**Background**

Contract growers spread fertiliser and seed, and spray crops, on fields too wet or steep for a tractor. They need a battery-powered multirotor drone that carries a granule hopper and spreader, and keeps its spraying equipment aboard. A separately supplied 40 L liquid tank takes the hopper's place. The maker is a small farm-drone builder making 400 a year.

**Goals**

- Carry 43 kg of granules in a 50 L hopper, and hover fully loaded for 6 minutes.
- Spray 16 L/min in total from the liquid tank.
- Weigh 49 kg with battery, without payload.
- Report the remaining payload in flight, and sense obstacles all round.
- Pack down for a pickup by hand, without tools and without parting wires or hoses.
- Works cost below 7,000 US$ without battery.

**Constraints**

- Ready to fly, it must stand on a 3.3 m square pad and be no higher than 1.05 m.
- It uses the growers' existing 68.4 V, 30 Ah pack: body 273 × 175 mm in plan, 330 mm high with its handle, 14.4 kg. The pack gives 270 A steadily and 510 A for 5 s, and warns at 62 V.
- The tank's suction hose ends in a coupling of 14 mm bore.
- It must survive a landing at twice its loaded weight.
- It works outdoors in rain, dust, fertiliser and pesticide, and is hosed down daily.
- The maker's moulding press takes parts up to 520 mm long, and no single production tool may cost more than 15,000 US$.

## Design

## What a full hopper asks of the rotors

I size for 101 kg: 56 kg of aircraft and battery, 2 kg of leads and 43 kg of granules. The aircraft's share is above the 49 kg target, but sizing for less would hide the problem.

1. **Six rotors of 964 mm.** Each lifts 101 × 9.81 / 6 = 165 N, at 7.2 N·m and 2,825 r/min, or 2.13 kW.
   - Four rotors of this size need 1.5^1.5 times the power each. That is 19.1 kW from the pack, or 279 A against its 270 A.
   - Four larger ones with the same disc area need 1,180 mm propellers. Their blades would be about 573 mm long, too long for the press. Mine are 465 mm.
   - Eight on the 3.3 m pad could be about 920 mm each. They add about a fifth of disc area and save 9 % of rotor power, but take two more motors, controllers and arms, which works against the cost aim.

2. **Direct drive.** With 83 % efficiency in motor and controller and 0.2 kW for the rest, loaded hover takes 15.6 kW, or 228 A. The motor gives 8.5 N·m steadily and 13 N·m at its peak. The worst demand is 12.6 N·m at 3,700 r/min, for 287 N. That takes about 85 A through a 120 A controller. I buy stator and magnets, and make base, bell and shaft to suit the mount. The bell is slotted as a fan.

3. **Moulded folding blades.** At 4,800 blades a year, moulds for the two hands cost less than laying up composite by hand. PBT-GF30 takes up little water. A steel bush and a keyed aluminium tang inside carry the blade's pull, estimated at 4.5 kN and still to be tested.

## Getting 50 L between the rotors

4. **A ladder frame with an open middle.** The hopper drops between two rails. Slung below a closed frame, 50 L on the same 316 × 276 mm plan needs about 570 mm of height, and only 334 mm lies between frame and spreader neck. Raising everything by 240 mm would lift the nose propeller's outer tip from 0.90 to 1.14 m, over the limit.

5. **Battery behind, granules ahead.** The pack's moment is 14.4 × 9.81 × 0.19 = 27 N·m. The full hopper's is 43 × 9.81 × 0.055 = 23 N·m the other way.

6. **Cast ends, sawn rails.** Each end joins three arms and two rails. Milling one from solid starts with about 12 kg of aluminium, and I expect a pressure die this large to exceed the tool limit. I sand-cast A356, treat it to T6, test its hardness and machine it. The rails are 60 × 25 × 2.5 mm 6061 box. Each lap has four M6 screws, two of them inside spring bushes that take shear.

## Arms that fold with their wires in

7. **Folding, not detachable, arms.** Detachable ones would part leads and hoses.
   - Tubes are carbon, 42 × 2 mm. At the sleeve's end the worst moment is 287 N × 0.687 m = 197 N·m, and the stress 197,000 / 2,400 = 82 MPa. A long tube weighs 0.30 kg; aluminium of that size weighs 0.53 kg.
   - The side arms' pins lean 14°. The rear arms fold down along the rails, then the front ones pass above them, and clips hold all four.
   - Nose and tail arms fold downward, so lift presses them against their forks' back walls.

8. **A threaded collar over a cone.** It closes by hand in four turns of 3 mm. The 10° cone holds the arm until the last turn. Leads pass beside the pin, and coils in the tube pay out what the fold draws. The controller's 18 mm plug passes the 20 mm duct.

## Spreading and spraying from one aircraft

9. **Spinning-disc atomizers on the four side arms.** A pressure nozzle ties droplet size to flow; a disc sets it by speed. Each throws 4 L/min off at 46 m/s: 0.067 kg/s × 46² = 142 W, from a 160 W motor.

10. **Two 8 L/min diaphragm pumps in the tail belly.** They stay aboard when the hopper is fitted. A sheet bulkhead separates them and every hose joint in the tail from the distribution board above.

11. **Spreader, agitator and gate.** The 130 W motor gives 0.23 N·m, or 1.1 N·m at the disc after 5 to 1, before losses. The agitator's limit of 6 N·m, through 19 to 1, takes 0.32 N·m of that. The gate's servo gives 1.5 × 94 / 22 = 6.4 N·m, against an allowance of 4 N·m.

12. **The hopper stands on four 30 kg load cells.** Lock screws hold it down with play, so its weight stays on the cells.

## Landing loaded

13. **Two bent skids with crossed braces.** At twice the loaded weight a leg carries 495 N, at most 193 mm out from its socket's mouth. Without help from the brace that is 96 N·m on 912 mm³, or 105 MPa in a 30 × 1.5 mm 6061-T6 tube. The milled socket has 2.5 times the leg's section modulus. The radar hangs where the braces cross, 121 mm above the ground.

## Making 400 a year

- **Sand casting:** frame ends, with drafted walls and machined seats.
- **Die casting, A380:** motor mounts, clamps and controller covers. All six arms share them, so 2,400 sets pay for the dies.
- **Milling and turning:** hinges, motor parts, hubs, sockets, shafts and plugs. The hinge pins are hardened and ground.
- **Injection moulding:** PA6-GF30 for bellies, fairings, atomizers, guides, clip holders and spreader; PBT-GF30 for blades; ASA for covers; PP for the lid; PC for lenses; TPU for clips and wiper. Walls are drafted; cross holes are mostly drilled afterwards.
- **Rotational moulding:** the HDPE hopper, whose neck is then machined to fit. Its tool is cheap for its size.
- **Sheet, tube and section:** laser-cut divider, bulkhead, hub plates, tangs, agitator and foam gaskets; sawn rails and braces; bent skids and feed pipes; brace clamps from an extruded section.
- **Gears:** aluminium wheel, acetal idler and gate, stainless pinions.
- **Bought:** carbon tubes, stators, controllers, pumps, atomizer motors, valves, reducer, servo, load cells, avionics, radar, cameras, battery socket, arm straps, lid label, bearings and fasteners.

## Assembly and service

1. Bolt ends and rails with two screws a lap. Ream the bush seats through both, drive in the bushes and add the other screws.
2. Fit divider, load cells, clips and hinge roots, then distribution board, socket, avionics and harness.
3. Build each arm and its motor apart, draw the plugs through, and pin the arm in its fork.
4. Fit gaskets and covers, then the bellies with pumps and radio already inside.
5. Lower the hopper on its cells and lock it; push the spreader on from below.
6. Fit landing gear, with the two arm straps already on its legs, and battery guides, then propellers, then the battery.

A motor head or an arm comes off by unplugging, without cutting a lead. Four screws and one plug part the spreader from the hopper, which is then lifted off it once its four lock screws are out, because the braces cross close below.

## Check against the brief

- **43 kg, 50 L:** the load is carried in the hover sums; the volume is about 50 L, to be confirmed by filling.
- **6 minutes:** 2,052 Wh × 0.8 / 15.6 kW = 0.105 h, or 6.3 minutes on paper. The 5 % to spare hangs on two estimates, 80 % usable charge and 83 % efficiency, so it isn't shown until both are measured and the hover is flown.
- **49 kg:** missed. About 58 kg with leads, mostly through heavier frame ends, folds, motors and mounts. These would have to lose 9 kg, for which I see no cheap way: will the buyer take the aircraft at 58 kg, since it carries the full load for the 6 minutes on paper?
- **Pad and height:** met, 2.92 × 2.81 m over the propellers on 3.3 m, and 0.94 m high under 1.05 m.
- **Battery:** the 273 mm body has 273.6 mm between its guides, so the growers' packs have to be measured before the guides are tooled. Hover takes 228 A, and 252 A at 62 V, of the 270 A. That leaves only 7 %, on an estimated efficiency, and must be confirmed by measuring the current. At 510 A thrust is 1.7 times the weight, or 1.6 times at 62 V, for 5 s only.
- **16 L/min:** exactly the pumps' rated flow, with no reserve; to be tested with hoses and valves, and larger pumps are needed if it falls short.
- **Tank coupling:** met, 14 mm bore.
- **Payload reading, obstacle sensing, weather and washing:** to be tested.
- **Packing down:** met by hand, without tools or parted leads. Whether it fits a pickup isn't shown: the folded size has to be set against the growers' beds. Left free, the folded nose and tail arms would swing on the road, and against whoever loads the aircraft. A strap with a hand buckle, on a leg beside each, ties its tube against the fork's stop: 0.34 m from leg to tube and 0.14 m round it take 0.48 m of its free 0.5 m. In flight it is wound on the leg, and even loose it can't reach a propeller, 0.6 m away at the nearest. It could reach the spreader's disc, about 0.3 m away, so it needs a keeper, which isn't in the model yet.
- **Landing:** the leg holds on paper, at 105 MPa level and 210 MPa on one skid, against a yield of 240 MPa. Saddle bolts, rails and frame ends still have to be worked out; the whole load path needs a drop test.
- **Press length:** met, 465 mm at most, of 520 mm.
- **Tool limit and works cost:** not costed; both need quotations before release. Shared arm heads, moulded blades and sand-cast ends serve them.
- **Other weak spots:** blade flutter is estimated to start above 4,600 r/min, and a spin test must prove it. The frame's strength depends on the foundry's T6 treatment. Every frame casting therefore has to pass its hardness test before it is machined. There is no stop button on the aircraft; the remote stops the motors. A button on the frame could be reached only past turning propellers, so the handbook has the pilot stop them with the remote before anyone comes near. A label on the hopper's lid, of PP film and welded on because glue doesn't hold there, tells whoever fills it to switch the pack off first, so that no command can start the motors.

The model that follows is the aircraft of 58 kg, without the saving of 9 kg, and I hold back its release for series production until the strap's keeper is designed and the tests, measurements and quotations named above and the buyer's answer are in.

design.py (build123d, millimetres) builds the pieces and their assembly, and ends with product, the parts list, where each made piece names the folder of its shop programs. Its other words: bodies: what moves as one, the first standing still; joins: how the copies of a body hold; joints: a tree, each at 0 in the pose drawn; stops: copies that meet at the end of a range; couples: gears, screws, belts and cables; cables: drawn only; order: each copy with the way it comes from, and how far; show: about six seconds of the product at work; carries: the load of its use; yearly: how many are made in a year; spec: the ratings, loads, sizes and flows of such a product; drives: what moves each axis; tools: tool points with their payload; balances: it walks, flies, swims or balances; unit: two parts of one bought reducer or screw; tolerances: datums, sizes and fits that matter, by piece. Part 1 of 5:

FILE: design.py
"""Six-rotor spraying and spreading drone with folding arms, fitted with its 50 L granule hopper.

The nose points to -y, the aircraft's left to +x. Pieces of an arm have x along the tube.
"""

from collections import namedtuple
from functools import cache
from math import acos, atan2, cos, degrees, hypot, pi, radians, sin, sqrt, tan

from build123d import *


# ---- Frame
ARM_Z, FRAME_H, FRAME_WALL, FRAME_DRAFT = 660, 60, 4.5, 1.5
DECK_Z, BELLY_Z = ARM_Z + FRAME_H / 2, ARM_Z - FRAME_H / 2
FRAME_END, FRAME_FACET_X, NOSE_INNER, TAIL_INNER = 404, 120, 236, 280
PAD_X, PAD_Y, PAD_HALF, PAD_WALL, SWEEP = 190, 358, 32, 14, 11
END_PAD_Y, END_PAD_DROP, END_PAD_HALF, RISE = 426, 2, 31, 8.5
CORNER_Y, CUTTER_R, LAP_WALL = 327, 10.5, 12
END_WALL, END_WALL_TAPER = (13, 9), 60  # the end wall carries its arm's moment to the side pads: thickest behind the pad
RAIL_X, RAIL_W, RAIL_WALL, RAIL_R, RAIL_END, RAIL_MITRE = 165, 25, 2.5, 3, 320, 25
RAIL_MID = RAIL_X + RAIL_W / 2
LAP_Y, LAP_Z, DUCT_Y, DUCT_D, DUCT_BUSH_L = (250, 303), 19, 298, 25, 16
SHEAR_D, SHEAR_BORE, SHEAR_L, SHEAR_DEPTH, ACCESS_D, RAIL_FOAM = 8, 6.4, 6, 4, 11, (311, 315)  # spring bushes round two screws of each lap take its moment in shear
BOSS_D, BOSS_Z, PDB_BOSS_Z, BELLY_SCREW_X, BELLY_SCREW_IN = 13, 19, 15, 100, 8
RIVET_NUT_D, RIVET_NUT_L, RIVET_NUT_SINK, RIVET_NUT_HEAD, SPACER_D, SPACER_WALL = 6, 9.5, 7, 0.8, 8, 1
DIVIDER_Y, DIVIDER_H, DIVIDER_T, DIVIDER_TAB, DIVIDER_SCREW = 89, 52, 2, 30, (20, 15)

# ---- Arms and their folds
TUBE_D, TUBE_WALL, TUBE_START, TUBE_PAST = 42, 2, 48, 32
SIDE_ARM, END_ARM, FOLD_LEAN, CANT = 802, 520, 14, 4
FRONT_FOLD, REAR_FOLD, END_FOLD = 96, 98, 98  # the side arms' pins lean forward: the rear arms fold down, then the front arms up over them
PIN_X, PIN_Y, PIN_D, BUSH_D, BUSH_L, BUSH_FLANGE, BUSH_FLANGE_T = 32, 14, 10, 12, 7, 18, 1
ROOT_H, ROOT_BASE, ROOT_OPEN, ROOT_R, FORK_GAP, FORK_BACK, FORK_R = 58, 16, 27, 13, 46, 23.5, 8.5
ROOT_SCREW, ROOT_SINK, ROOT_SINK_D, PILOT_D, PILOT_FIT, PILOT_L, ROOT_DUCT = 14, 6.5, 11, 24, 23.94, 3, 20
LIP_R, LIP_W, LIP_START, CONE_X, CONE_L, CONE_ANGLE = 32, 30, 64, 70, 11, 10  # the cone locks itself, and holds the arm until the collar's last turn
CONE_R = LIP_R - CONE_L * tan(radians(CONE_ANGLE))
SLEEVE_D, SLEEVE_END, SLEEVE_PITCH, SLEEVE_THREAD_X, SLEEVE_DUCT, SLEEVE_DUCT_Y = 56, 115, 3, CONE_X + CONE_L + 1, 22, -4
TONGUE_END, SLEEVE_FLARE, ROOT_FLARE = 46, 9, 2  # the ducts' mouths are flared, so that leads and hose bend over no edge
LOCK_SCREW_X, RING_BORE, RING_CORD, SLEEVE_END_D = 60, 50, 4, 52.2
PELLET_X, PELLET_D, PELLET_H = 90, 5, 5  # a nylon pellet stands in the sleeve's thread and locks the collar against shaking
COLLAR_D, COLLAR_L, COLLAR_RIB, COLLAR_TAB, COLLAR_TURNS = 72, 26, 78, 45, 4
DIMPLE_R, DIMPLE_D, DIMPLE_DEPTH, DIMPLES = 33, 4.5, 5, 12
RING_X = CONE_X + COLLAR_L + COLLAR_TURNS * SLEEVE_PITCH + RING_CORD / 2
ROD_ANTENNA_X, ROD_ANTENNA_L = 465, 206
# Place in the root's duct, and diameter, of each lead that passes the fold
FOLD_LANES = {"plus": (2.5, 5, 5), "minus": (2.5, -5, 5), "signal": (6, 0, 3), "hose": (-4.5, 0, 8), "atomizer": (-3.5, -6.5, 3), "coax": (-3.5, 6.5, 2)}

# ---- Motor mounts, from the tube's axis under the motor
SPLIT, MOUNT_TOP, MOUNT_WALL, DIE_DRAFT = 0.5, 26, 3, 2
SADDLE_X, SADDLE_HALF, BARREL_X, BARREL_R, RIB_X, RIB_W, RIB_H = -182, 28, (-40, 46), 27.5, (-8, 8, 41), 4, 2.5
CLAMP_X, CLAMP_W, CLAMP_Y, OUTER_CLAMP_X, CAP_R, CAP_WING = -140, 24, 29, (-30, 30), 23.3, 12
# At each pair of clamp screws a solid web of the mount and a strap of the cap lie on the tube. The screws are tightened to 1.5 N m, which gives 2 kN each.
SADDLE_WALL, WEB_T, EAR_W, EAR_H, STRAP_R = 2.4, 5.5, 9, 20, 27
POST_Y, OUTER_POST_X, PIP_D = 12, 0, 5
WIRE_HOLE_X, WIRE_HOLE_D, WIRE_BUSH_Z, HOSE_HOLE_D, HOSE_BUSH_Z = -166, 22, (15, 25), 17, (-22, -16)
FIN_SCREW_X, FIN_SCREW_Y, FIN_COVER_H, HUMP_H, FIN_X, FIN_PITCH, FIN_COUNT, FIN_WALL, FIN_LUG = (-168, -96), 32, 20, 28, -137, 7, 9, 1.6, 5
ESC_X, ESC_L, ESC_W, ESC_NOSE, ESC_SOCKET = -152, 74, 44, (9, 22), 7  # its nose reaches over the wire hole, with a keyed socket underneath
ESC_PLUG_D, ESC_PLUG_L = 18, 24  # it passes the wire bush and the fold's ducts
LENS_D, LENS_L, LENS_SPIGOT, LENS_WALL, LENS_FLUTES, LAMP_BOARD_D, BOARD_T = 45, 14, 12, 2, 16, 37, 1.6

# ---- Motors, from the top of the mount
MOTOR_D, MOTOR_PCD, MOTOR_PILOT, BASE_D, BASE_H, FOOT_D, TOWER_D, TOWER_H = 108, 50, 38, 98, 11, 62, 40, 51.2
VENT_D, VENT_R, VENTS = 15, 39, 12
STATOR_D, STATOR_H, STATOR_Z, AIR_GAP, FLUX_RING_BORE, FLUX_RING_Z = 96, 28, 16, 0.5, 103, (13, 48)
END_TURNS, FAN_R, FAN_SLOT, FAN_SLOTS = 3, 32, 12, 14  # the bell is a fan: it draws air through base and stator, and throws it out of the slots in its rim
SHAFT_D, SHAFT_HEAD, SHAFT_PRESS, MOTOR_BEARING, BEARING_Z = 15, 22, 0.04, (15, 20.4, 32, 9), (4, 42.2)
BELL_Z, BELL_TOP, BELL_BOSS, HUB_Z, WAVE_GAP = 52, 55, 44, 59, 0.8

# ---- Propellers: each lifts 165 N with 7.2 N m at 2825 rpm, and 287 N with 12.6 N m at 3700 rpm
PROP_R, PIVOT_X, PIVOT_D, EYE_R, BLADE_T, WASHER_T, WASHER_D = 482, 38, 16, 21, 11, 1, 32
HUB_FLOOR, HUB_END, HUB_WAIST, HUB_POST_D, HUB_SCREW, HUB_PLATE_T, BLADE_SWING = 7, 17, (15, 21), 9, (9, 13), 3, 112
HUB_SPIGOT_D, HUB_SPIGOT_H = 11, 2.5  # each pivot enters the plate, which so takes its share of the blade's pull
HUB_H = HUB_FLOOR + BLADE_T + 2 * WASHER_T + WAVE_GAP
BLADE_Z = HUB_FLOOR + WASHER_T + BLADE_T / 2
# Blades are paired by their moment, and each rotor is balanced to G6.3 with putty.
SHANK, SHANK_T, EYE_EDGE, BLADE_BUSH_D = (50, 115), 9.5, 0.5, 19
# Eye and shank are solid, and moulded round a steel bush and a keyed tang that carry the blade's pull
TANG_T, TANG_R, TANG_HALF, TANG_END, TANG_KEY_D, TANG_KEYS, TANG_PIN = 3, 18, 14.5, 62, 5, (24, 35, 46), (56, 3)
# The section is thickest at a fifth of its chord, so that lift, shear centre and mass lie close together and the blade keeps its twist.
CAMBER, FOIL = 0.025, [(0.01, 0.4, 0.42), (0.06, 0.82, 0.85), (0.2, 1, 0.99), (0.35, 0.92, 1), (0.55, 0.56, 1), (0.78, 0.2, 0.98), (0.92, 0.06, 0.82), (1, 0, 0.3)]  # chord, thickness of foil and of shank
# Span from the pivot, leading edge, chord, blade angle, thickness
BLADE_ROWS = [*[(x, 17, 34, 0, SHANK_T) for x in (0, 18, 36)], (51, 17.2, 35.5, 0.3, 7.4), (66, 18.4, 43, 3, 5.7), (80, 21, 53, 9, 5.7), (100, 25, 66, 17, 5.7), (125, 28, 78, 20, 5.7), (165, 28, 76, 18, 5.7),
              (220, 26, 67, 15, 5.6), (290, 22, 56, 12.3, 5.1), (360, 17, 45, 10.3, 4.1), (410, 12, 37, 9.2, 3.2), (432, 7, 29, 8, 2.6), (PROP_R - PIVOT_X, -2, 16, 7, 2)]

# ---- Atomizers
FAIRING_X, FAIRING_HALF, FAIRING_RIM, FAIRING_FLOOR, FAIRING_WALL, FAIRING_R = (-180, 45), 29, -10.5, -38, 2, 10
FAIRING_STEP = (-118, 32)  # its inboard end is wider
BED = 4.4  # the fairing's floor and the atomizer's roof, which carry the drop tube
DROP_X, DROP_D, DROP_WALL, DROP_L, DROP_LEAN = (-47, -113), 28, 1.5, 154, 6
PLUG_D, PLUG_H, PLUG_L, PLUG_SCREW, PLUG_DUCT = 36, 12, 22, 11, 13
ATOM_PLUG_D, ATOM_PLUG_L, ATOM_PLUG_AT = 11, 36, (-118, 15)  # it lies in the fairing, and passes every duct
ATOM_TOP, ATOM_CONE, ATOM_BAND, ATOM_CAP_H, ATOM_WALL, ATOM_SCREW_Z = 38, 42, 50, 92, 2.5, -66
ATOM_MOTOR_D, ATOM_MOTOR_Z, ATOM_SHAFT = 43, (-46, -148), 5
SPRAY_DISC_D, SPRAY_DISC_Z, SPRAY_VANES = 74, -165, 12
SPRAY_EYE, SPRAY_RIM, SPRAY_COVER_T, ATOM_NOSE = (23, 9.5), (36.8, 4.5), 1.5, (6, 7.2)  # radius and height of the underside of the disc's cover
VALVE_Y, VALVE_D, VALVE_H, SHELF_T, FITTING_H = 38, 22, 60, 3, 48
PIPE_D, PIPE_WALL, PIPE_R, PIPE_BEND, PIPE_FEED, PIPE_TOP = 6, 1, 15, 40, (32, 32), -91
PIPE_THREAD, PIPE_PITCH, VALVE_STUB = 13, 0.75, 14

# ---- Covers, from the frame's top and bottom
SHELL_WALL, COVER_HALF, COVER_END, COVER_CORNER, COVER_LEAN, COVER_R = 2.2, 185, 403, (376, 114), 6, 8
NOSE_BACK, NOSE_H, TAIL_BACK, TAIL_H = 225, 90, 314, 58
NOTCH, NOTCH_H, VISOR_T, VISOR_LAP = (94, 74), 45, 2, 4
RTK_X, RTK_Y, RTK_TOWER_H, RTK_TOWER_D, RTK_H, RTK_STUD, MAST_D = 151, 346, 121, 45, 64, 15, 16
GRILLE_X, GRILLE_Y, GRILLE, GRILLE_SINK, GRILLE_BARS = 78, -303, (50, 72), 1.5, 7
TAIL_SCREW = (135, 356)
GASKET_T, COVER_LIFT, GASKET_W, MEMBRANE_T, BULKHEAD_T, BULKHEAD_HOLE = 1.5, 1, 7, 0.3, 1, 14
SILL, SILL_Y, SILL_SCREW = (25, 15, 3), NOSE_BACK + 3.1, (130, 9)
BELLY_DRAIN, DRAIN_HOLE = (135, 310), 6
BELLY_H, BELLY_BAND, BELLY_TUCK, BELLY_R, STUD_H = 82, 24, 28, 10, 11

# ---- Landing gear
LEG_D, LEG_WALL, LEG_Y, SKID_X, SKID_Y, SKID_BEND, LEG_SHORT = 30, 1.5, 211, 269, 400, 75, 8
SADDLE_L, SADDLE_T, SADDLE_H, SADDLE_FOOT, SADDLE_BOLTS = 42, 3, 52, ((-19, 22), (-22, 22)), [(y, z) for y in (-10, 10) for z in (-19, 15)]
SOCKET_D, SOCKET_L, SOCKET_BOLT, SOCKET_ROOT, SOCKET_BLEND, SLIDE_FIT = 36, 54, 34, 9.5, 1.5, 0.2
BRACE_Z, BRACE_D, BRACE_WALL, BRACE_START, BRACE_HUB_D, BRACE_HUB_H = 232, 16, 1, 17, 80, 22
CLIP_RING_D, CLIP_RING_L, EYE_X, TONGUE_T, EYE_D, EYE_NECK, EYE_L, EYE_DEPTH = 38, 34, 31, 6, 20, 18, 44, 20
COUPLER_D, COUPLER_L, COUPLER_AT = 22, 44, (78, 160)
RADAR_D, RADAR_H, RADAR_SCREW = 92, 100, 28
TIE_D, TIE_W, TIE_DROP = 46, 25, 85  # an arm's strap, wound on its leg below the brace's clamp
CLIP_WALL, CLIP_W, CLIP_BACK, CLIP_SINK, CLIP_MOUTH = 7.5, 18, 9, 5, 35
HOLDER_T, HOLDER_W, HOLDER_WALL, HOLDER_SCREW_Z, CLIP_NUT_WALL = 12, 22, 2.5, 17, 3.5

# ---- Hopper, at its height above the floor
HOPPER_WALL, HOPPER_R, HOPPER_BLEND, HOPPER_SEAT, HOPPER_TOP, HOPPER_BOTTOM, HOPPER_BACK = 3, 20, 1, 712, 908, 350, 86
WELL_HALF, WELL_FRONT, NECK_D, NECK_Z = 158, -192, 145, 296
FLANK_X, PANEL_RIB, PANEL_DIMPLE = 207, (-82, 500, 625), (-22, 485)
NECK_FIT, NECK_FIT_Z = 144.6, 347  # the neck is milled to size for the spreader's collar
MOUTH, MOUTH_R, MOUTH_Z, LID_GAP, LID_Z, LID_H, LID_WALL = (188, -174, 78, 55), 25, 930, 8, 916, 20, 2.5
LID_PIN, LID_OPEN, HINGE_BOLT_X, HINGE_BOLT_Z = (HOPPER_BACK + 6, 913), 105, 40, (882, 925)
LATCH_PIN, LATCH_OPEN, LATCH_BOLT = (-189, 914), 90, (25, -187)
CELL_Y, CELL_SCREW = (-150, 20), 22
CELL_BODY, CELL_HEAD, CELL_PLAY, CELL_LOCK_Z = 8, (6, 11, 20), 0.5, 14.5  # the head's half width, half length and top, from the rail
FOOT, FOOT_EAR, FOOT_SCREW, FOOT_LEAD = (12, 16, 13), 4, 21, 1.5

# ---- Spreader
SPREADER_D, SPREADER_RIM, SKIRT_Z, SPREADER_FLOOR, SPREADER_WALL, NECK_SCREW_Z = 250, 268, 314, (286, 290), 3, 340
OUTLET_R, OUTLET_ANGLE, GATE_OPEN, GATE_T, GATE_HUB = (43, 63), 50, 60, 3, 34
MODULE, PINION_TEETH, IDLER_TEETH, WHEEL_TEETH, GEAR_Z, GEAR_T, BACKLASH = 1, 14, 52, 70, 277.5, 6, 0.15
GATE_MODULE, GATE_TEETH, GATE_PINION_TEETH = 1.5, 94, 22
SPLINE_D, SPLINE_ROOT, SPLINE_TEETH, GATE_PINION_HUBS = 6, 5.5, 25, (0, 1.8)  # the 25T spline of a standard servo
IDLER_Y = -MODULE * (WHEEL_TEETH + IDLER_TEETH) / 2
PINION_Y = IDLER_Y - MODULE * (IDLER_TEETH + PINION_TEETH) / 2
SERVO_Y = GATE_MODULE * (GATE_TEETH + GATE_PINION_TEETH) / 2
GATE_Z, CASE_Z, CASE_T, SERVO_SEAT, SERVO_SCREW_X = SPREADER_FLOOR[1] + 0.2, 276, 3, 324, (-14, 34)
SERVO_SCREWS = [(x, y) for x in SERVO_SCREW_X for y in (5, -5)]  # those of a standard servo, 48 x 10
CASE_SCREWS = [(30, -92), (-30, -92), (26, 52), (-26, 52)]
SPINDLE_D, SPINDLE_Z, SPINDLE_FLAT, SPINDLE_BEARING = 8, (244.5, 254, 310), 3.1, (8, 10.6, 16, 5)
REDUCER_Z, REDUCER_D, REDUCER_L, REDUCER_PCD, REDUCER_RATIO = SPREADER_FLOOR[1] + 10, 32, 28, 26, 19
REDUCER_SCREWS = [(s * REDUCER_PCD / 2, 0) for s in (1, -1)] + [(0, s * REDUCER_PCD / 2) for s in (1, -1)]
# The agitator turns at 58 rpm at the most, and sweeps the outlets two granules above the gate.
AGITATOR_Z, AGITATOR_FOOT, AGITATOR_R, AGITATOR_LEG, AGITATOR_W, AGITATOR_T, AGITATOR_SEAT = 331, 301.5, 60, 24, 15, 2, (8, 3)
IDLER_BEARING, IDLER_PIN_L, PARTITION_Y, CASE_DRAIN = (5, 8.5, 16, 5), 16, 45, (70, 12)
DISC_D, DISC_Z, DISC_T, DISC_HUB, DISC_VANES, VANE_H = 228, 254, 2.6, (14, 12), 6, 11
SPREADER_MOTOR_D, SPREADER_MOTOR_SCREW = 36, 12.5

# ---- Battery and electronics
BATTERY, BATTERY_Y, BATTERY_Z, BATTERY_GROOVE = (273, 175), 189.5, (455, 715, 755), (56, 7)
BATTERY_LEAD, GUIDE_LEAD, GUIDE_DROP, PLUG_PLAY = 6, 5, 60, 1.2
NOSE_HALF, CATCH_PIN, CATCH_Z, CATCH_BITE, CATCH_PLAY, CATCH_OPEN = 54, (51.5, 12), 726, 3.5, 1.5, 12  # the battery's nose, and the pawl that holds it down
GUIDE_SCREW, GUIDE_HALF, GUIDE_T, SOCKET_Y, SOCKET_SCREW, SOCKET_STUD = 30, 38, 3, 296, 70, 24
STUD_D, STUD_HOLE, BOOT_L = 12, 16, 12  # a rubber boot seals each of the socket's studs in the deck, and covers its lead's joint
VOLTS, PDB, PDB_T, PDB_CORNER, PDB_Y, PDB_SCREW = 68.4, (170, 72), 2, 3, 348, (79, 30)
AVIONICS_Y, AVIONICS_SCREW, DAMPER_H, DECK_DUCT, DECK_DUCT_D = -303, (72, 38), 12, (112, 290), 24
UNIT_X, UNIT_SCREW, NOSE_UNIT_Y, TAIL_UNIT_X, TAIL_UNIT_Y, TAIL_DUCT_Y = 58, 38, -325, 52, 365, 332
PUMP_X, PUMP_Y, PUMP_SCREW, PUMP_FOOT_X, PUMP_AXIS, PUMP_HEAD, PUMP_PORT, BARB_L = 92, 327, 30, -20, 27, -44, 12, 11
METER_Y, METER_SCREW, METER_INLET, METER_PORTS, METER_H, PUMP_LEAD_X = 368, 44, 8, (10, 30), 46, 115
MAIN_D, MAIN_BORE = 12, 8  # standard hose 12 x 8 on both sides of each pump
SUCTION_THREAD, SUCTION_BORE, SUCTION_L = 20, 14, 12  # coupling and tee feed both pumps at once
AVIONICS_SOCKETS = [(y, z) for z in (27, 11) for y in (-24, -8, 8, 24)]
HUB_SOCKETS, CELL_HUB_H = [(x, y) for y in (9, -9) for x in (24, 12, 0, -12, -24)], 18
CAMERA_SCREW, GLAND_AT, MARKER_Z, LEAD_PLUG_Z = (24, 421), ((10, -262), (-128, -266)), 438, 486

ADD, CUT, COMMON = Mode.ADD, Mode.SUBTRACT, Mode.INTERSECT
X, Y, Z = Vector(1, 0, 0), Vector(0, 1, 0), Vector(0, 0, 1)
SIDES = (1, -1)
CORNERS = [(1, -1), (1, 1), (-1, 1), (-1, -1)]
PITCH = {3: 0.5, 4: 0.7, 5: 0.8, 6: 1, 8: 1.25, 12: 1.75}
CLEAR = {3: 3.4, 4: 4.5, 5: 5.5, 6: 6.6, 8: 9, 12: 12.5, 20: 20.5}
POINT = 0.3  # height of a drill's point, in diameters

# ---------------------------------------------------------------- Features

Hole = namedtuple("Hole", "at along d depth tap tap_depth ream sink", defaults=(0, 0, False, 0))


def tapped(at, along, size, depth):
    return Hole(Vector(at), Vector(along), round(size - PITCH[size], 2), depth + 3 * PITCH[size], size, depth)


def plain(at, along, d, depth, ream=False):
    return Hole(Vector(at), Vector(along), d, depth, ream=ream)


def point(place, x=0, y=0, z=0):
    return (place * Pos(x, y, z)).position


def way(place, v):
    return point(place, *v) - place.position


def polar(r, angle):
    return r * cos(radians(angle)), r * sin(radians(angle))


def seat(at, out):
    """The place of a screw or nut whose z points out of the face that it bears on."""
    return Plane(Vector(at), z_dir=Vector(out)).location


def outline(points, r=0):
    """A polygon whose corners (x, y) or (x, y, radius) are rounded."""
    with BuildSketch(mode=Mode.PRIVATE) as sketch:
        area = sum(a[0] * b[1] - b[0] * a[1] for a, b in zip(points, points[1:] + points[:1]))
        Polygon(*[p[:2] for p in points][:: 1 if area > 0 else -1], align=None)
        for p in points:
            if radius := p[2] if len(p) > 2 else r:
                fillet(sketch.vertices().sort_by_distance((p[0], p[1], 0))[0], radius)
    return sketch.sketch


def both_sides(half):
    return half + [(-p[0], *p[1:]) for p in reversed(half)]


def prism(sketch, plane, length, draft=0, mode=ADD):
    extrude(plane * sketch, length, dir=plane.z_dir, taper=draft, mode=mode)


def block(x, y, z, r=0, draft=0, mode=ADD, edge=0):
    """A block over the spans x and y that runs, and narrows by its draft, from the first z to the second. r rounds its corners, edge the rim of its far end."""
    flip = 1 if z[1] > z[0] else -1
    corners = [(x[0], flip * y[0]), (x[1], flip * y[0]), (x[1], flip * y[1]), (x[0], flip * y[1])]
    with BuildPart(mode=Mode.PRIVATE) as body:
        prism(outline(corners, r), Plane((0, 0, z[0]), X, Z * flip), abs(z[1] - z[0]), draft)
        if edge:
            fillet(body.edges().group_by(Axis.Z)[-1 if flip > 0 else 0], edge)
    add(body.part, mode=mode)


def span(half, middle=0):
    return middle - half, middle + half


def boss(at, along, d, length, draft=0, mode=ADD):
    plane = Plane(Vector(at), z_dir=Vector(along))
    end = d / 2 - length * tan(radians(draft))
    add(Solid.make_cone(d / 2, end, length, plane) if draft else Solid.make_cylinder(d / 2, length, plane), mode=mode)


def turned(profile, plane=Plane.XY, mode=ADD):
    """Revolves the points (radius, height) about the plane's normal."""
    upright = Plane(plane.origin, plane.x_dir, -plane.y_dir)
    revolve(upright * outline(profile), Axis(plane.origin, plane.z_dir), mode=mode)


def drill(holes):
    """Cuts each hole with its drill's point; threads are plain, at the major diameter."""
    cutters = []
    for h in holes:
        steps = [(h.tap / 2, 0), (h.tap / 2, h.tap_depth), (h.d / 2, h.tap_depth)] if h.tap else [(h.sink / 2, 0), (h.d / 2, (h.sink - h.d) / 2)] if h.sink else [(h.d / 2, 0)]
        section = outline([(0, 0), *steps, (h.d / 2, h.depth), (0, h.depth + POINT * h.d)]).face()
        cutters.append(Plane(h.at, z_dir=h.along) * Solid.revolve(Plane.XZ * section, 360, Axis.Z))
    add(cutters, mode=CUT)


def slope(a, b, across):
    """The facet through the line a to b, whose outside lies to the line's right; across: the axis that it runs along."""
    (u, v), (du, dv) = a, (b[0] - a[0], b[1] - a[1])
    return {"y": (Vector(u, 0, v), Vector(dv, 0, -du)), "x": (Vector(0, u, v), Vector(0, dv, -du)), "z": (Vector(u, v, 0), Vector(dv, -du, 0))}[across]


def slopes(line, across):
    return [slope(a, b, across) for a, b in zip(line, line[1:])]


def facet(a, b, c):
    return Vector(a), (Vector(b) - Vector(a)).cross(Vector(c) - Vector(a))


def faceted(facets, r, wall=0, mirrored=True):
    """The convex body inside the facets (point, normal) and their mirror images, its edges rounded by r; with wall, the room inside it."""
    facets = facets + [(Vector(-p.X, p.Y, p.Z), Vector(-n.X, n.Y, n.Z)) for p, n in facets if mirrored and abs(n.X) > 1e-6]
    core = Solid.make_box(2400, 2400, 2400, Plane((-1200, -1200, -1200)))
    for p, n in facets:
        core = core.split(Plane(p - n.normalized() * r, z_dir=n), Keep.BOTTOM)
    return core.offset_3d([], r - wall, kind=Kind.ARC)


def gear_outline(module, teeth):
    pitch, base = module * teeth / 2, module * teeth / 2 * cos(radians(20))
    tip, root = pitch + module, pitch - 1.25 * module
    involute = lambda r: tan(acos(base / r)) - acos(base / r)
    half = lambda r: degrees((pi * module / 2 - BACKLASH) / 2 / pitch + involute(pitch) - involute(max(r, base)))
    edges = []
    for k in range(teeth):
        a, b = 360 * k / teeth, 360 * (k + 1) / teeth
        edges += [Edge.make_three_point_arc(*[polar(r, a - half(r)) for r in (root, pitch, tip)]), Edge.make_line(polar(tip, a - half(tip)), polar(tip, a + half(tip))),
                  Edge.make_three_point_arc(*[polar(r, a + half(r)) for r in (tip, pitch, root)]), Edge.make_line(polar(root, a + half(root)), polar(root, b - half(root)))]
    return Face(Wire(edges))


# ---------------------------------------------------------------- Skeleton

Arm = namedtuple("Arm", "name hinge head length clockwise blades tab drop aft fold")


def arm(name, azimuth, fold_roll, cant, clockwise, blades, tab, drop=None):
    """hinge: the fork's seat on the frame, y the way it folds. head: the tube's axis under the motor. aft: which of the head's y points to the tail."""
    sx, sy = (1 if cos(radians(azimuth)) > 0 else -1), (1 if sin(radians(azimuth)) > 0 else -1)
    if drop is None:
        root, length = Pos(0, sy * END_PAD_Y, ARM_Z - END_PAD_DROP) * Rot(0, 0, azimuth) * Rot(0, -RISE, 0), END_ARM
    else:
        root, length = Pos(sx * PAD_X, sy * PAD_Y, ARM_Z) * Rot(0, 0, azimuth), SIDE_ARM
    return Arm(name, root * Rot(fold_roll, 0, 0), root * Pos(length, 0, 0) * Rot(cant, 0, 0), length, clockwise, blades - azimuth, tab, drop, sx, END_FOLD if drop is None else REAR_FOLD if sy > 0 else FRONT_FOLD)


ARMS = [arm("nose", -90, -90, 0, True, 127, 0),
        arm("front left", -SWEEP, FOLD_LEAN, -CANT, True, 26, 0, DROP_X[0]),
        arm("rear left", SWEEP, 180 + FOLD_LEAN, CANT, False, 137, 150, DROP_X[1]),
        arm("tail", 90, -90, 0, False, 169, 0),
        arm("rear right", 180 - SWEEP, -FOLD_LEAN, -CANT, True, 70, 30, DROP_X[1]),
        arm("front right", 180 + SWEEP, 180 - FOLD_LEAN, CANT, False, 82, -70, DROP_X[0])]
NOSE_ARM, FRONT_LEFT, REAR_LEFT, TAIL_ARM, REAR_RIGHT, FRONT_RIGHT = ARMS
SIDE_ARMS = [a for a in ARMS if a.drop]
NOSE, TAIL = Pos(0, 0, ARM_Z), Pos(0, 0, ARM_Z) * Rot(0, 0, 180)

LEG_TOP_Z = BELLY_Z - SADDLE_T
LEG_HEIGHT = hypot(SKID_X - RAIL_MID, LEG_TOP_Z - LEG_D / 2)
LEG_SPLAY = degrees(atan2(SKID_Y - LEG_Y, LEG_HEIGHT))
Leg = namedtuple("Leg", "socket clamp brace")


def leg(sx, sy):
    """socket: z down the leg, from the saddle. clamp: z up the leg, x to the brace. brace: z from its bolt to the middle."""
    top = Vector(sx * RAIL_MID, sy * LEG_Y, LEG_TOP_Z)
    down = (Vector(sx * SKID_X, sy * SKID_Y, LEG_D / 2) - top).normalized()
    knot = top + down * ((BRACE_Z - top.Z) / down.Z)
    inward = Vector(-knot.X, -knot.Y, 0).normalized()
    square = (inward - down * inward.dot(down)).normalized()
    bolt = knot + inward * (EYE_X / inward.dot(square))
    across = down.cross(square)
    return Leg(Plane(top, Vector(0, 0, 1) - down * down.Z, down).location, Plane(bolt - square * EYE_X, square, -down).location, Plane(bolt, across, inward).location)


LEGS = [leg(*corner) for corner in CORNERS]
BRACE_REACH = hypot(LEGS[0].brace.position.X, LEGS[0].brace.position.Y)
SKIDS = [Rot(0, 0, turn) * Plane((SKID_X, 0, LEG_D / 2), Y, Vector(LEG_TOP_Z - LEG_D / 2, 0, SKID_X - RAIL_MID)).location for turn in (0, 180)]


def folded(a, angle):
    return a.hinge * Pos(PIN_X, PIN_Y) * Rot(0, 0, angle) * Pos(-PIN_X, -PIN_Y)


def clip_place(a):
    """Where the folded tube passes the middle of the rail: x the way it leaves."""
    tube = folded(a, a.fold)
    along = way(tube, X)
    return Plane(tube.position - along * (tube.position.Y / along.Y), a.aft * X, Y).location

# ---------------------------------------------------------------- Frame

def frame_plan(inner):
    """The outline of a frame end, nose first. The tail's has ears that reach as far along the rails as the nose's walls."""
    along, across = Vector(*polar(1, -SWEEP)), Vector(*polar(1, 90 - SWEEP))
    pad = Vector(PAD_X, -PAD_Y)
    corner, tip = pad - across * PAD_HALF, pad + across * ((PAD_Y - CORNER_Y) / across.Y)
    ear = [(RAIL_X - LAP_WALL, -inner, CUTTER_R), (RAIL_X - LAP_WALL, -NOSE_INNER, 2)] if inner > NOSE_INNER else []
    nose = -END_PAD_Y - (FRAME_H / 2 - END_PAD_DROP) * tan(radians(RISE))
    return both_sides([*ear, (RAIL_X, -NOSE_INNER, 2), (RAIL_X, -CORNER_Y, CUTTER_R), (tip.X, tip.Y, 2), (corner.X, corner.Y, 3), (FRAME_FACET_X, -FRAME_END, 20),
                       (END_PAD_HALF, -FRAME_END, CUTTER_R), (END_PAD_HALF, nose - 1, 0)])


def frame_bosses(inner):
    """Bosses under the deck: for the dampers of the avionics in the nose, for board, socket, units and cover in the tail."""
    if inner == NOSE_INNER:
        return [(sx * AVIONICS_SCREW[0], AVIONICS_Y + sy * AVIONICS_SCREW[1], BOSS_Z) for sx, sy in CORNERS]
    return [*[(sx * PDB_SCREW[0], -PDB_Y + sy * PDB_SCREW[1], PDB_BOSS_Z) for sx, sy in CORNERS], *[(s * SOCKET_SCREW, -SOCKET_Y, BOSS_Z) for s in SIDES],
            *[(s * TAIL_SCREW[0], -TAIL_SCREW[1], BOSS_Z) for s in SIDES], *[(s * TAIL_UNIT_X + k * UNIT_SCREW, -TAIL_UNIT_Y, BOSS_Z) for s, k in CORNERS]]


def belly_screws(inner):
    return [(s * BELLY_SCREW_X, y) for s in SIDES for y in (-inner - BELLY_SCREW_IN, -FRAME_END + BELLY_SCREW_IN)]


SILL_FEET = belly_screws(NOSE_INNER)[::2]


@cache
def frame_room(inner):
    low, lap = -FRAME_H / 2, RAIL_X - LAP_WALL
    back = lambda y: PAD_X - PAD_WALL / cos(radians(SWEEP)) + (y + PAD_Y) * tan(radians(SWEEP))
    y0, y1, (middle, end) = -CORNER_Y - END_WALL[1], -PAD_Y - PAD_HALF + END_WALL[1], [wall - FRAME_END for wall in END_WALL]
    half = [(lap, -inner - FRAME_WALL), (lap, y0), (back(y0), y0), (back(y1), y1), (FRAME_FACET_X, end), (END_WALL_TAPER, middle), (END_PAD_HALF - 8, middle), (END_PAD_HALF - 8, -END_PAD_Y + PAD_WALL)]
    with BuildPart() as room:
        prism(outline(both_sides(half), 4), Plane.XY.offset(low), FRAME_H - FRAME_WALL, FRAME_DRAFT)
        fillet(room.edges().group_by(Axis.Z)[-1], 2.2)
        for at in frame_bosses(inner):
            boss(at, Z, BOSS_D - 2, 12, -5, CUT)
        for x, y in belly_screws(inner):
            out = 1 if y > -FRAME_END + 20 else -1
            block(span(BOSS_D / 2, x), sorted((y - out * BOSS_D / 2, y + out * 20)), (low, -low), BOSS_D / 2 - 0.5, -FRAME_DRAFT, CUT)
        for s in SIDES if inner == NOSE_INNER else ():
            boss((s * RTK_X, -RTK_Y, BOSS_Z), Z, MAST_D + 4, 8, -5, CUT)
    return room.part


def shear_bushes(side):
    """Two opposite screws of the lap at the end (y, z); they lie alike on both rails, seen from outside."""
    return [(y, side * k * LAP_Z) for y, k in zip(LAP_Y, SIDES)]


def frame_holes(inner):
    top, nose = FRAME_H / 2, inner == NOSE_INNER
    holes = []
    for a in (NOSE_ARM, FRONT_LEFT, FRONT_RIGHT) if nose else (TAIL_ARM, REAR_LEFT, REAR_RIGHT):
        pad = (NOSE if nose else TAIL).inverse() * a.hinge
        holes.append(plain(pad.position, -way(pad, X), PILOT_D, PAD_WALL + 6, ream=True))
        holes += [tapped(point(pad, 0, i * ROOT_SCREW, k * ROOT_SCREW), -way(pad, X), 6, PAD_WALL + 5) for i, k in CORNERS]
    for s in SIDES:
        holes.append(plain((s * RAIL_X, -DUCT_Y, 0), -s * X, DUCT_D, LAP_WALL + 3))
        holes += [tapped((s * RAIL_X, -y, k * LAP_Z), -s * X, 6, LAP_WALL + 3) for y in LAP_Y for k in SIDES]
        holes += [plain((s * RAIL_X, -y, z), -s * X, SHEAR_D, SHEAR_DEPTH, True) for y, z in shear_bushes(-s)]
        holes.append(tapped((s * CAMERA_SCREW[0], -CAMERA_SCREW[1], -top), Z, 4, 8))
        holes.append(tapped((s * RTK_X, -RTK_Y, top), -Z, 8, top - BOSS_Z + 4) if nose else plain((s * SOCKET_STUD, -SOCKET_Y, top), -Z, STUD_HOLE, FRAME_WALL + 1))
        holes.append(plain((s * DECK_DUCT[0], -DECK_DUCT[1] if nose else -TAIL_DUCT_Y, top), -Z, DECK_DUCT_D, FRAME_WALL + 1))
    holes += [tapped((x, y, -top), Z, 4, 10) for x, y in belly_screws(inner)]
    holes += [tapped((x, y, top), -Z, 4, 9) for x, y in SILL_FEET if nose]
    return holes + [tapped((x, y, top), -Z, 4, top - z + 1.5) for x, y, z in frame_bosses(inner)]


@cache
def frame_blank(inner):
    with BuildPart() as frame:
        prism(outline(frame_plan(inner)), Plane.XY.offset(-FRAME_H / 2), FRAME_H)
        pad = NOSE.inverse() * NOSE_ARM.hinge
        split(bisect_by=Plane(pad.position, z_dir=way(pad, X)), keep=Keep.BOTTOM)
        add(frame_room(inner), mode=CUT)
    return frame.part


def frame_end(inner):
    # A356-T6: solution treated, quenched, aged and tested for hardness before it is machined; the grade is listed as A356
    with BuildPart() as frame:
        add(frame_blank(inner))
        drill([h for h in frame_holes(inner) if h.d != SHEAR_D])
        drill([h for h in frame_holes(inner) if h.d == SHEAR_D])
    return frame.part


def make_nose_frame():
    return frame_end(NOSE_INNER)


def make_tail_frame():
    return frame_end(TAIL_INNER)


def rail_nut_holes(side):
    """For the rivet nuts of divider, weighing cells, battery guide and clip holder. side: 1 for the left rail, -1 for the right, which lies turned end for end."""
    half, top = RAIL_W / 2, FRAME_H / 2
    spots = [*[((-half, side * (DIVIDER_Y + DIVIDER_SCREW[0]), s * DIVIDER_SCREW[1]), X) for s in SIDES], *[((half, 0, s * HOLDER_SCREW_Z), -X) for s in SIDES],
             *[((0, side * y + s * pitch, top), -Z) for y, pitch in [*[(c, CELL_SCREW) for c in CELL_Y], (BATTERY_Y, GUIDE_SCREW)] for s in SIDES]]
    return [plain(at, along, RIVET_NUT_D, RAIL_WALL + 1)._replace(sink=RIVET_NUT_SINK) for at, along in spots]


def rail_holes(side):
    half, top, wall = RAIL_W / 2, FRAME_H / 2, RAIL_WALL + 1
    holes = [*rail_nut_holes(side), *[plain((0, side * y, top), -Z, 6, wall) for y in CELL_Y]]
    for s in SIDES:
        holes.append(plain((-half, s * DUCT_Y, 0), X, DUCT_D, wall))
        for y, k in [(y, k) for y in LAP_Y for k in SIDES]:
            bushed = (y, k * LAP_Z) in shear_bushes(s)
            holes += [plain((half, s * y, k * LAP_Z), -X, ACCESS_D, wall), plain((-half, s * y, k * LAP_Z), X, SHEAR_D if bushed else CLEAR[6], wall, bushed)]
        for y, z in SADDLE_BOLTS:
            holes += [plain((half, s * LEG_Y + y, z), -X, SPACER_D + 0.2, wall), plain((-half, s * LEG_Y + y, z), X, CLEAR[5], wall)]
    return holes


def side_rail(side):
    with BuildPart() as rail:
        with BuildSketch(Plane.XZ):
            RectangleRounded(RAIL_W, FRAME_H, RAIL_R)
            RectangleRounded(RAIL_W - 2 * RAIL_WALL, FRAME_H - 2 * RAIL_WALL, RAIL_R - RAIL_WALL, mode=CUT)
        extrude(amount=RAIL_END + RAIL_W, both=True)
        for s in SIDES:
            split(bisect_by=Plane((0, s * RAIL_END, 0), z_dir=(-sin(radians(RAIL_MITRE)), s * cos(radians(RAIL_MITRE)), 0)), keep=Keep.BOTTOM)
        drill(rail_holes(side))
    return rail.part


def make_left_rail():
    return side_rail(1)


def make_right_rail():
    return side_rail(-1)


DIVIDER_WINDOWS = [(x, 30) for x in (-120, -60, 0, 60, 120)]


def make_divider():
    t, inner = DIVIDER_T, RAIL_X - DIVIDER_T
    with BuildPart() as divider:
        prism(outline(both_sides([(RAIL_X, 0, 2 * t), (RAIL_X, DIVIDER_TAB), (inner, DIVIDER_TAB), (inner, t, t)])), Plane.XY.offset(-DIVIDER_H / 2), DIVIDER_H)
        drill([plain((x, 0, 0), Y, d, t + 1) for x, d in DIVIDER_WINDOWS])
        drill([plain((s * RAIL_X, DIVIDER_SCREW[0], k * DIVIDER_SCREW[1]), -s * X, CLEAR[4], t + 1) for s, k in CORNERS])
    return divider.part


def make_battery_guide():
    """It stands on the rail and reaches down beside it. Its tongues run in the battery's groove, and its gussets carry the battery's head; all have a lead-in on top."""
    reach, high, tongue = BATTERY[0] / 2 + 0.3 - RAIL_MID, BATTERY_Z[1] - DECK_Z, BATTERY_GROOVE[0] / 2 - 2
    tip = reach - BATTERY_GROOVE[1]
    with BuildPart() as guide:
        for end in (high, -GUIDE_DROP):
            block((reach, reach + GUIDE_T + 0.6), span(GUIDE_HALF), (0, end), 1, 0.6)
            for y in (*span(tongue), 0):
                block((tip, reach + 2), span(1.6, y), (0, end), 0, 0.6)
        with BuildPart() as gussets:
            for y in (-20, -7, 7, 20):
                block((reach + 1, RAIL_W / 2 - 3), span(1.4, y), (0, high), 0, 1)
            split(bisect_by=Plane((reach + 12, 0, high), z_dir=(high - GUIDE_T, 0, RAIL_W / 2 - reach - 14)), keep=Keep.BOTTOM)
        block((reach + 1, RAIL_W / 2), span(GUIDE_HALF - 0.5), (0, GUIDE_T), 1, 1)
        lead = [(tip - 1, high - 2 * GUIDE_LEAD - 9), (reach, high - GUIDE_LEAD - 2), (reach + GUIDE_LEAD, high), (reach + GUIDE_LEAD, high + 1), (tip - 1, high + 1)]
        prism(outline(lead), Plane.XZ.offset(-GUIDE_HALF), 2 * GUIDE_HALF, mode=CUT)
        for s in SIDES:
            boss((0, s * GUIDE_SCREW, 0), Z, CLEAR[4], GUIDE_T, mode=CUT)
    return guide.part


def cell_head(grow=0):
    """Pointed toward the nose, so that the hopper seats one way only."""
    x, y = CELL_HEAD[0] + grow, CELL_HEAD[1] + grow
    return outline(both_sides([(x, x - y - 1), (x, y)]) + [(0, -y - 1)], 3 + grow)


FOOT_POCKET = HOPPER_SEAT - DECK_Z - CELL_HEAD[2]


def foot_holes():
    return [*[plain((0, s * FOOT_SCREW, -FOOT_EAR), Z, CLEAR[4], FOOT_EAR + 1) for s in SIDES], *[tapped((s * FOOT[0], 0, DECK_Z + CELL_LOCK_Z - HOPPER_SEAT), -s * X, 5, FOOT[0] - 3) for s in SIDES]]


def foot_outline(half_length):
    return outline([(i * FOOT[0], k * half_length) for i, k in CORNERS], 4)


def make_hopper_foot():
    """Screwed under the hopper's shoulder, it drops over a weighing cell's head. A screw in its outer wall enters the head with play: it holds the hopper down, and all weight stays on the cell."""
    with BuildPart() as foot:
        prism(foot_outline(FOOT_SCREW + 5), Plane.XY.offset(-FOOT_EAR), FOOT_EAR)
        prism(foot_outline(FOOT[1]), Plane.XY.offset(-FOOT[2]), FOOT[2])
        prism(cell_head(CELL_PLAY), Plane.XY.offset(-FOOT[2]), FOOT[2] - FOOT_POCKET, mode=CUT)
        chamfer(foot.faces().sort_by(Axis.Z)[0].inner_wires()[0].edges(), FOOT_LEAD)
        drill(foot_holes()[:2])
        boss(foot_holes()[2].at, -X, 5, 2 * FOOT[0], mode=CUT)
    return foot.part


HOLDER = Pos(RAIL_X + RAIL_W, 0, ARM_Z) * Rot(90, 0, 0)
CLIP_SEATS = [point(HOLDER.inverse() * clip_place(a), -TUBE_D / 2 - CLIP_BACK) for a in (FRONT_LEFT, REAR_LEFT)]


def holder_holes():
    return [*[plain(at, -X, CLEAR[4], CLIP_NUT_WALL + 1) for at in CLIP_SEATS], *[plain((HOLDER_T, s * HOLDER_SCREW_Z, 0), -X, CLEAR[4], HOLDER_T + 1) for s in SIDES]]

@cache
def holder_blank():
    """A bow of I section, with a boxed window at each screw; those behind the clips trap their nuts."""
    (x, high, _), (u, low, _), h = *CLIP_SEATS, FRAME_H / 2
    bow = outline([(0, -h - 3, 8), (u - 15, low + 4, 10), (u - 15, low - 10, 4), (u, low - 10, 4), (u, low + 14, 10), (HOLDER_T, 5 - h, 4),
                   (HOLDER_T, h - 3, 6), (x, high - 14, 10), (x, high + 10, 4), (x - 15, high + 10, 4), (x - 15, high - 9, 16), (0, h + 2, 10)])
    with BuildSketch() as pockets:
        add(bow)
        offset(amount=-HOLDER_WALL)
        with Locations(*[(h.at.X - 7, h.at.Y) for h in holder_holes()]):
            Rectangle(20, 12, mode=CUT)
    with BuildPart() as holder:
        prism(bow, Plane.XY, HOLDER_W / 2, 0.6)
        for pocket in pockets.faces():
            prism(pocket, Plane.XY.offset(HOLDER_WALL / 2), HOLDER_W / 2, -0.6, CUT)
        for at in CLIP_SEATS:
            block((at.X - 12.6, at.X - CLIP_NUT_WALL), span(3.6, at.Y), (0, HOLDER_W), 0, -0.6, CUT)
        for s in SIDES:
            block((HOLDER_WALL, HOLDER_T - HOLDER_WALL), span(3.2, s * HOLDER_SCREW_Z), (0, HOLDER_W), 1, -0.6, CUT)
        mirror(about=Plane.XY)
    return holder.part


def make_clip_holder():
    with BuildPart() as holder:
        add(holder_blank())
        drill(holder_holes())
    return holder.part


@cache
def clip_skin():
    """TPU of 74 Shore D. Its jaws hold the tube with about 60 N, and have a waist, so that they take it at a slant."""
    r, mouth, half = TUBE_D / 2, CLIP_MOUTH / 2, CLIP_W / 2
    flare = half * tan(radians(FOLD_LEAN + 3))
    with BuildPart() as clip:
        with BuildSketch():
            Circle(r + CLIP_WALL)
            add(outline([(-r - CLIP_BACK, -9, 2), (-r, -15), (-r, 15), (-r - CLIP_BACK, 9, 2)]))
            add(outline([(0, -mouth - 4), (19, -mouth - 10, 1.5), (23, -mouth - 6, 1), (23, mouth + 6, 1), (19, mouth + 10, 1.5), (0, mouth + 4)]))
            add(outline([(0, -mouth + 1), (12, -mouth), (24, -mouth - 5), (40, -mouth - 5), (40, mouth + 5), (24, mouth + 5), (12, mouth), (0, mouth - 1)]), mode=CUT)
        extrude(amount=half, both=True)
        turned([(0, -half), (r + flare, -half), (r, 0), (r + flare, half), (0, half)], mode=CUT)
        prism(outline(both_sides([(mouth + flare, -half), (mouth, 0), (mouth + flare, half)])), Plane.YZ, r + CLIP_BACK, mode=CUT)
    return clip.part


@cache
def clip_screw_hole():
    r = TUBE_D / 2
    with BuildPart() as hole:
        turned([(0, -r - CLIP_BACK), (CLEAR[4] / 2, -r - CLIP_BACK), (CLEAR[4] / 2, -r - CLIP_SINK), (4.4, -r - CLIP_SINK), (4.6, -r + 1), (0, -r + 1)], Plane.YZ)
    return hole.part


def make_arm_clip():
    with BuildPart() as clip:
        add(clip_skin())
        add(clip_screw_hole(), mode=CUT)
    return clip.part


# ---------------------------------------------------------------- Folding arms

def root_holes():
    return [plain((-PILOT_L, 0, 0), X, ROOT_DUCT, ROOT_BASE + PILOT_L + 1), *[plain((0, i * ROOT_SCREW, k * ROOT_SCREW), X, CLEAR[6], ROOT_BASE + 1) for i, k in CORNERS],
            plain((PIN_X, PIN_Y, ROOT_H / 2), -Z, BUSH_D, ROOT_H + 2, ream=True)]


def root_section():
    return outline([(-LIP_R, -ROOT_H / 2), (ROOT_OPEN, -ROOT_H / 2, 5), (ROOT_OPEN, ROOT_H / 2, 5), (-LIP_R, ROOT_H / 2)], ROOT_R)


def fork_gap():
    return outline([(-FORK_BACK, -FORK_GAP / 2, FORK_R), (2 * ROOT_OPEN, -FORK_GAP / 2), (2 * ROOT_OPEN, FORK_GAP / 2), (-FORK_BACK, FORK_GAP / 2, FORK_R)])


def lip_section():
    with BuildSketch(mode=Mode.PRIVATE) as sketch:
        Circle(LIP_R)
        add(outline([(-FORK_BACK, -LIP_W / 2), (-FORK_BACK, LIP_W / 2), (-LIP_R - 1, LIP_W / 2), (-LIP_R - 1, -LIP_W / 2)]), mode=COMMON)
    return sketch.sketch


def cheek_relief(past=1):
    end, out = CONE_X + CONE_L + past, ROOT_OPEN + past
    return outline([(-past, out), (-past, ROOT_OPEN), (PIN_X + 11, ROOT_OPEN, ROOT_OPEN - PIN_Y), (LIP_START - 3, -FORK_BACK, FORK_R), (end, -FORK_BACK), (end, out)])


def make_hinge_root():
    """A fork. Its back wall is the stop for the open arm, and ends in a conical lip that the collar draws tight."""
    end, pilot = CONE_X + CONE_L, PILOT_FIT / 2
    with BuildPart() as root:
        prism(root_section(), Plane.YZ, LIP_START)
        prism(lip_section(), Plane.YZ.offset(LIP_START), end - LIP_START)
        turned([(LIP_R, CONE_X), (LIP_R + 1, CONE_X), (LIP_R + 1, end), (CONE_R, end)], Plane.YZ, CUT)
        prism(fork_gap(), Plane.YZ.offset(ROOT_BASE), end, mode=CUT)
        prism(cheek_relief(), Plane.XY.offset(-ROOT_H / 2), ROOT_H, mode=CUT)
        turned([(0, 0), (0, -PILOT_L), (pilot - 0.5, -PILOT_L), (pilot, 0.5 - PILOT_L), (pilot, 0)], Plane.YZ)
        for i, k in CORNERS:
            boss((ROOT_BASE, i * ROOT_SCREW, k * ROOT_SCREW), -X, ROOT_SINK_D, ROOT_SINK, mode=CUT)
        drill(root_holes())
        turned([(0, ROOT_BASE - ROOT_FLARE), (ROOT_DUCT / 2, ROOT_BASE - ROOT_FLARE), (ROOT_DUCT / 2 + ROOT_FLARE, ROOT_BASE), (0, ROOT_BASE)], Plane.YZ, CUT)
    return root.part


SLEEVE_START = PIN_X - (SLEEVE_D / 2 - PIN_Y)
SLEEVE_BORE = TUBE_D + 0.1
RING_GROOVE = span(RING_CORD / 2 + 0.1, RING_X)
SLEEVE_OUTSIDE = [(SLEEVE_D / 2, SLEEVE_START), (SLEEVE_D / 2, RING_GROOVE[0]), (RING_BORE / 2, RING_GROOVE[0]), (RING_BORE / 2, RING_GROOVE[1]), (SLEEVE_END_D / 2, RING_GROOVE[1]),
                  (SLEEVE_END_D / 2, SLEEVE_END - 0.5), (SLEEVE_END_D / 2 - 0.5, SLEEVE_END)]
SLEEVE_INSIDE = [(SLEEVE_BORE / 2 + 0.5, SLEEVE_END), (SLEEVE_BORE / 2, SLEEVE_END - 0.5), (SLEEVE_BORE / 2, TUBE_START), (0, TUBE_START)]
LOCK_SEAT, PELLET_TOP = SLEEVE_D / 2 - 1, SLEEVE_D / 2 - 0.08


def sleeve_holes():
    return [plain((SLEEVE_START, SLEEVE_DUCT_Y, 0), X, SLEEVE_DUCT, TUBE_START - SLEEVE_START + 1), plain((PIN_X, PIN_Y, FORK_GAP / 2), -Z, PIN_D, FORK_GAP + 2, ream=True),
            tapped((LOCK_SCREW_X, LOCK_SEAT, 0), -Y, 5, 8)]


def sleeve_flats():
    flat, back, open_side = FORK_GAP / 2 - 0.1, FORK_BACK - 0.03, SLEEVE_D / 2 + 1
    return outline([(-back, -flat), (open_side, -flat), (open_side, flat), (-back, flat)])


def sleeve_tongue(end):
    """Seen along the pin: round about it on the open side, and cut back on the other, where it swings past the fork's corners and the cables bend."""
    r = SLEEVE_D / 2
    return outline([(end, r), (SLEEVE_START, r, r - PIN_Y), (SLEEVE_START, TONGUE_END - SLEEVE_START - r, 10), (TONGUE_END, -r), (end, -r)])


def make_hinge_sleeve():
    r = SLEEVE_D / 2
    with BuildPart() as sleeve:
        turned([(0, SLEEVE_START), *SLEEVE_OUTSIDE, *SLEEVE_INSIDE], Plane.YZ)
        with BuildSketch(Plane.YZ):
            Circle(r + 0.5)
            add(sleeve_flats(), mode=CUT)
        extrude(amount=SLEEVE_THREAD_X, mode=CUT)
        with BuildSketch(Plane.XY):
            Rectangle(2 * TONGUE_END, 2 * r + 2)
            add(sleeve_tongue(SLEEVE_END), mode=CUT)
        extrude(amount=r, both=True, mode=CUT)
        boss((LOCK_SCREW_X, LOCK_SEAT, 0), Y, 10, 4, mode=CUT)
        boss((PELLET_X, PELLET_TOP - PELLET_H, 0), Y, PELLET_D, 2 * PELLET_H, mode=CUT)
        drill(sleeve_holes())
        turned([(0, 0), (SLEEVE_DUCT / 2 + SLEEVE_FLARE, 0), (SLEEVE_DUCT / 2, SLEEVE_FLARE), (0, SLEEVE_FLARE)], Plane((SLEEVE_START, SLEEVE_DUCT_Y, 0), Y, X), CUT)
    return sleeve.part


PIN_L, PIN_FIT, PIN_WASHER_T = ROOT_H + 2 * BUSH_FLANGE_T + 0.3, PIN_D - 0.03, 1.2
PIN_OUTSIDE = [(PIN_FIT / 2 - 0.4, PIN_L / 2), (PIN_FIT / 2, PIN_L / 2 - 0.8), (PIN_FIT / 2, 0.8 - PIN_L / 2), (PIN_FIT / 2 - 0.4, -PIN_L / 2)]
PIN_HOLES = [tapped((0, 0, s * PIN_L / 2), -s * Z, 5, 8.5) for s in SIDES]


def make_hinge_pin():
    """Hardened and ground, with a screw and washer at each end."""
    with BuildPart() as pin:
        turned([(0, PIN_L / 2), *PIN_OUTSIDE, (0, -PIN_L / 2)])
        drill(PIN_HOLES)
    return pin.part


def collar_outline():
    r, rib = COLLAR_D / 2, COLLAR_RIB / 2
    with BuildSketch(mode=Mode.PRIVATE) as sketch:
        Circle(rib)
        for angle in range(120, 361, 30):
            with Locations(polar(r + 9, angle)):
                Circle(9, mode=CUT)
        add(outline([(0, rib - 14), (COLLAR_TAB, rib - 14, 3), (COLLAR_TAB, rib - 5, 3), (0, rib)]))
        fillet(sketch.vertices().sort_by_distance((sqrt(rib**2 - (rib - 14) ** 2), rib - 14, 0))[0], 4.5)
    return sketch.sketch


COLLAR_THROAT = LIP_R - (CONE_L + 1) * tan(radians(CONE_ANGLE)), CONE_L + 1
COLLAR_CONE = sum(COLLAR_THROAT) - SLEEVE_D / 2
COLLAR_DIMPLES = [plain((*polar(DIMPLE_R, 360 * (k + 0.5) / DIMPLES), COLLAR_L), -Z, DIMPLE_D, DIMPLE_DEPTH) for k in range(DIMPLES)]


def make_lock_collar():
    with BuildPart() as collar:
        prism(collar_outline(), Plane.XY, COLLAR_L)
        turned([(0, 0), (LIP_R, 0), COLLAR_THROAT, (SLEEVE_D / 2, COLLAR_CONE), (SLEEVE_D / 2, COLLAR_L), (0, COLLAR_L)], mode=CUT)
        drill(COLLAR_DIMPLES)
    return collar.part


def arm_tube(a):
    """Roll-wrapped carbon tube, cut and drilled to order. It lies as the motor's mount does."""
    lock = a.head.inverse() * a.hinge
    with BuildPart() as tube:
        boss((TUBE_START - a.length, 0, 0), X, TUBE_D, a.length - TUBE_START + TUBE_PAST)
        boss((-a.length, 0, 0), X, TUBE_D - 2 * TUBE_WALL, 2 * a.length, mode=CUT)
        boss(point(lock, LOCK_SCREW_X), way(lock, Y), 5.1, TUBE_D, mode=CUT)
        boss((WIRE_HOLE_X, 0, 0), Z, WIRE_HOLE_D, TUBE_D, mode=CUT)
        boss((OUTER_POST_X, 0, 0), -Z, PIP_D + 0.2, TUBE_D, mode=CUT)
        if a.drop:
            boss((WIRE_HOLE_X, 0, 0), -Z, HOSE_HOLE_D, TUBE_D, mode=CUT)
        if a.drop == DROP_X[0]:
            boss((ROD_ANTENNA_X - a.length, 0, 0), -Z, 8.1, TUBE_D, mode=CUT)
    return tube.part


# ---------------------------------------------------------------- Motor mounts

def half_barrel(x, r, side, mode=ADD):
    """Half a cylinder round the tube, above or below the split, with draft on its ends."""
    lean = (r + 1) * tan(radians(DIE_DRAFT))
    with BuildPart(mode=Mode.PRIVATE) as half:
        boss((x[0] - 1, 0, 0), X, 2 * r, x[1] - x[0] + 2)
        prism(outline([(x[0], side * SPLIT), (x[1], side * SPLIT), (x[1] - lean, side * (r + 1)), (x[0] + lean, side * (r + 1))]), Plane.XZ.offset(-r - 1), 2 * r + 2, mode=COMMON)
    add(half.part, mode=mode)


CLAMP_STATIONS = (CLAMP_X, *OUTER_CLAMP_X)
CLAMP_SCREWS = [(x, s * CLAMP_Y) for x in CLAMP_STATIONS for s in SIDES]
FIN_SCREWS = [(x, s * FIN_SCREW_Y) for x in FIN_SCREW_X for s in SIDES]
MOTOR_SCREWS = [polar(MOTOR_PCD / 2, 45 + 90 * k) for k in range(4)]


@cache
def mount_skin():
    with BuildPart() as skin:
        block((SADDLE_X, BARREL_X[0] + 4), span(SADDLE_HALF), (SPLIT, MOUNT_TOP), 8, DIE_DRAFT)
        block((BARREL_X[0] - 6, OUTER_CLAMP_X[1] + 4), span(26), (SPLIT, MOUNT_TOP), 4, DIE_DRAFT)
        half_barrel((OUTER_CLAMP_X[1], BARREL_X[1]), BARREL_R - 3, 1)
        for x in RIB_X:
            with BuildPart() as rib:
                half_barrel(span(RIB_W / 2 + 0.5, x), BARREL_R + RIB_H, 1)
                split(bisect_by=Plane.XY.offset(MOUNT_TOP - 2), keep=Keep.BOTTOM)
        for x in CLAMP_STATIONS:
            block(span(EAR_W / 2, x), span(CLAMP_Y + EAR_W / 2), (SPLIT, EAR_H), 4, DIE_DRAFT, edge=1.5)
        for x in FIN_SCREW_X:
            block(span(4.2, x), span(FIN_SCREW_Y + 4.4), (SPLIT, MOUNT_TOP), 4.1, DIE_DRAFT)
    return skin.part
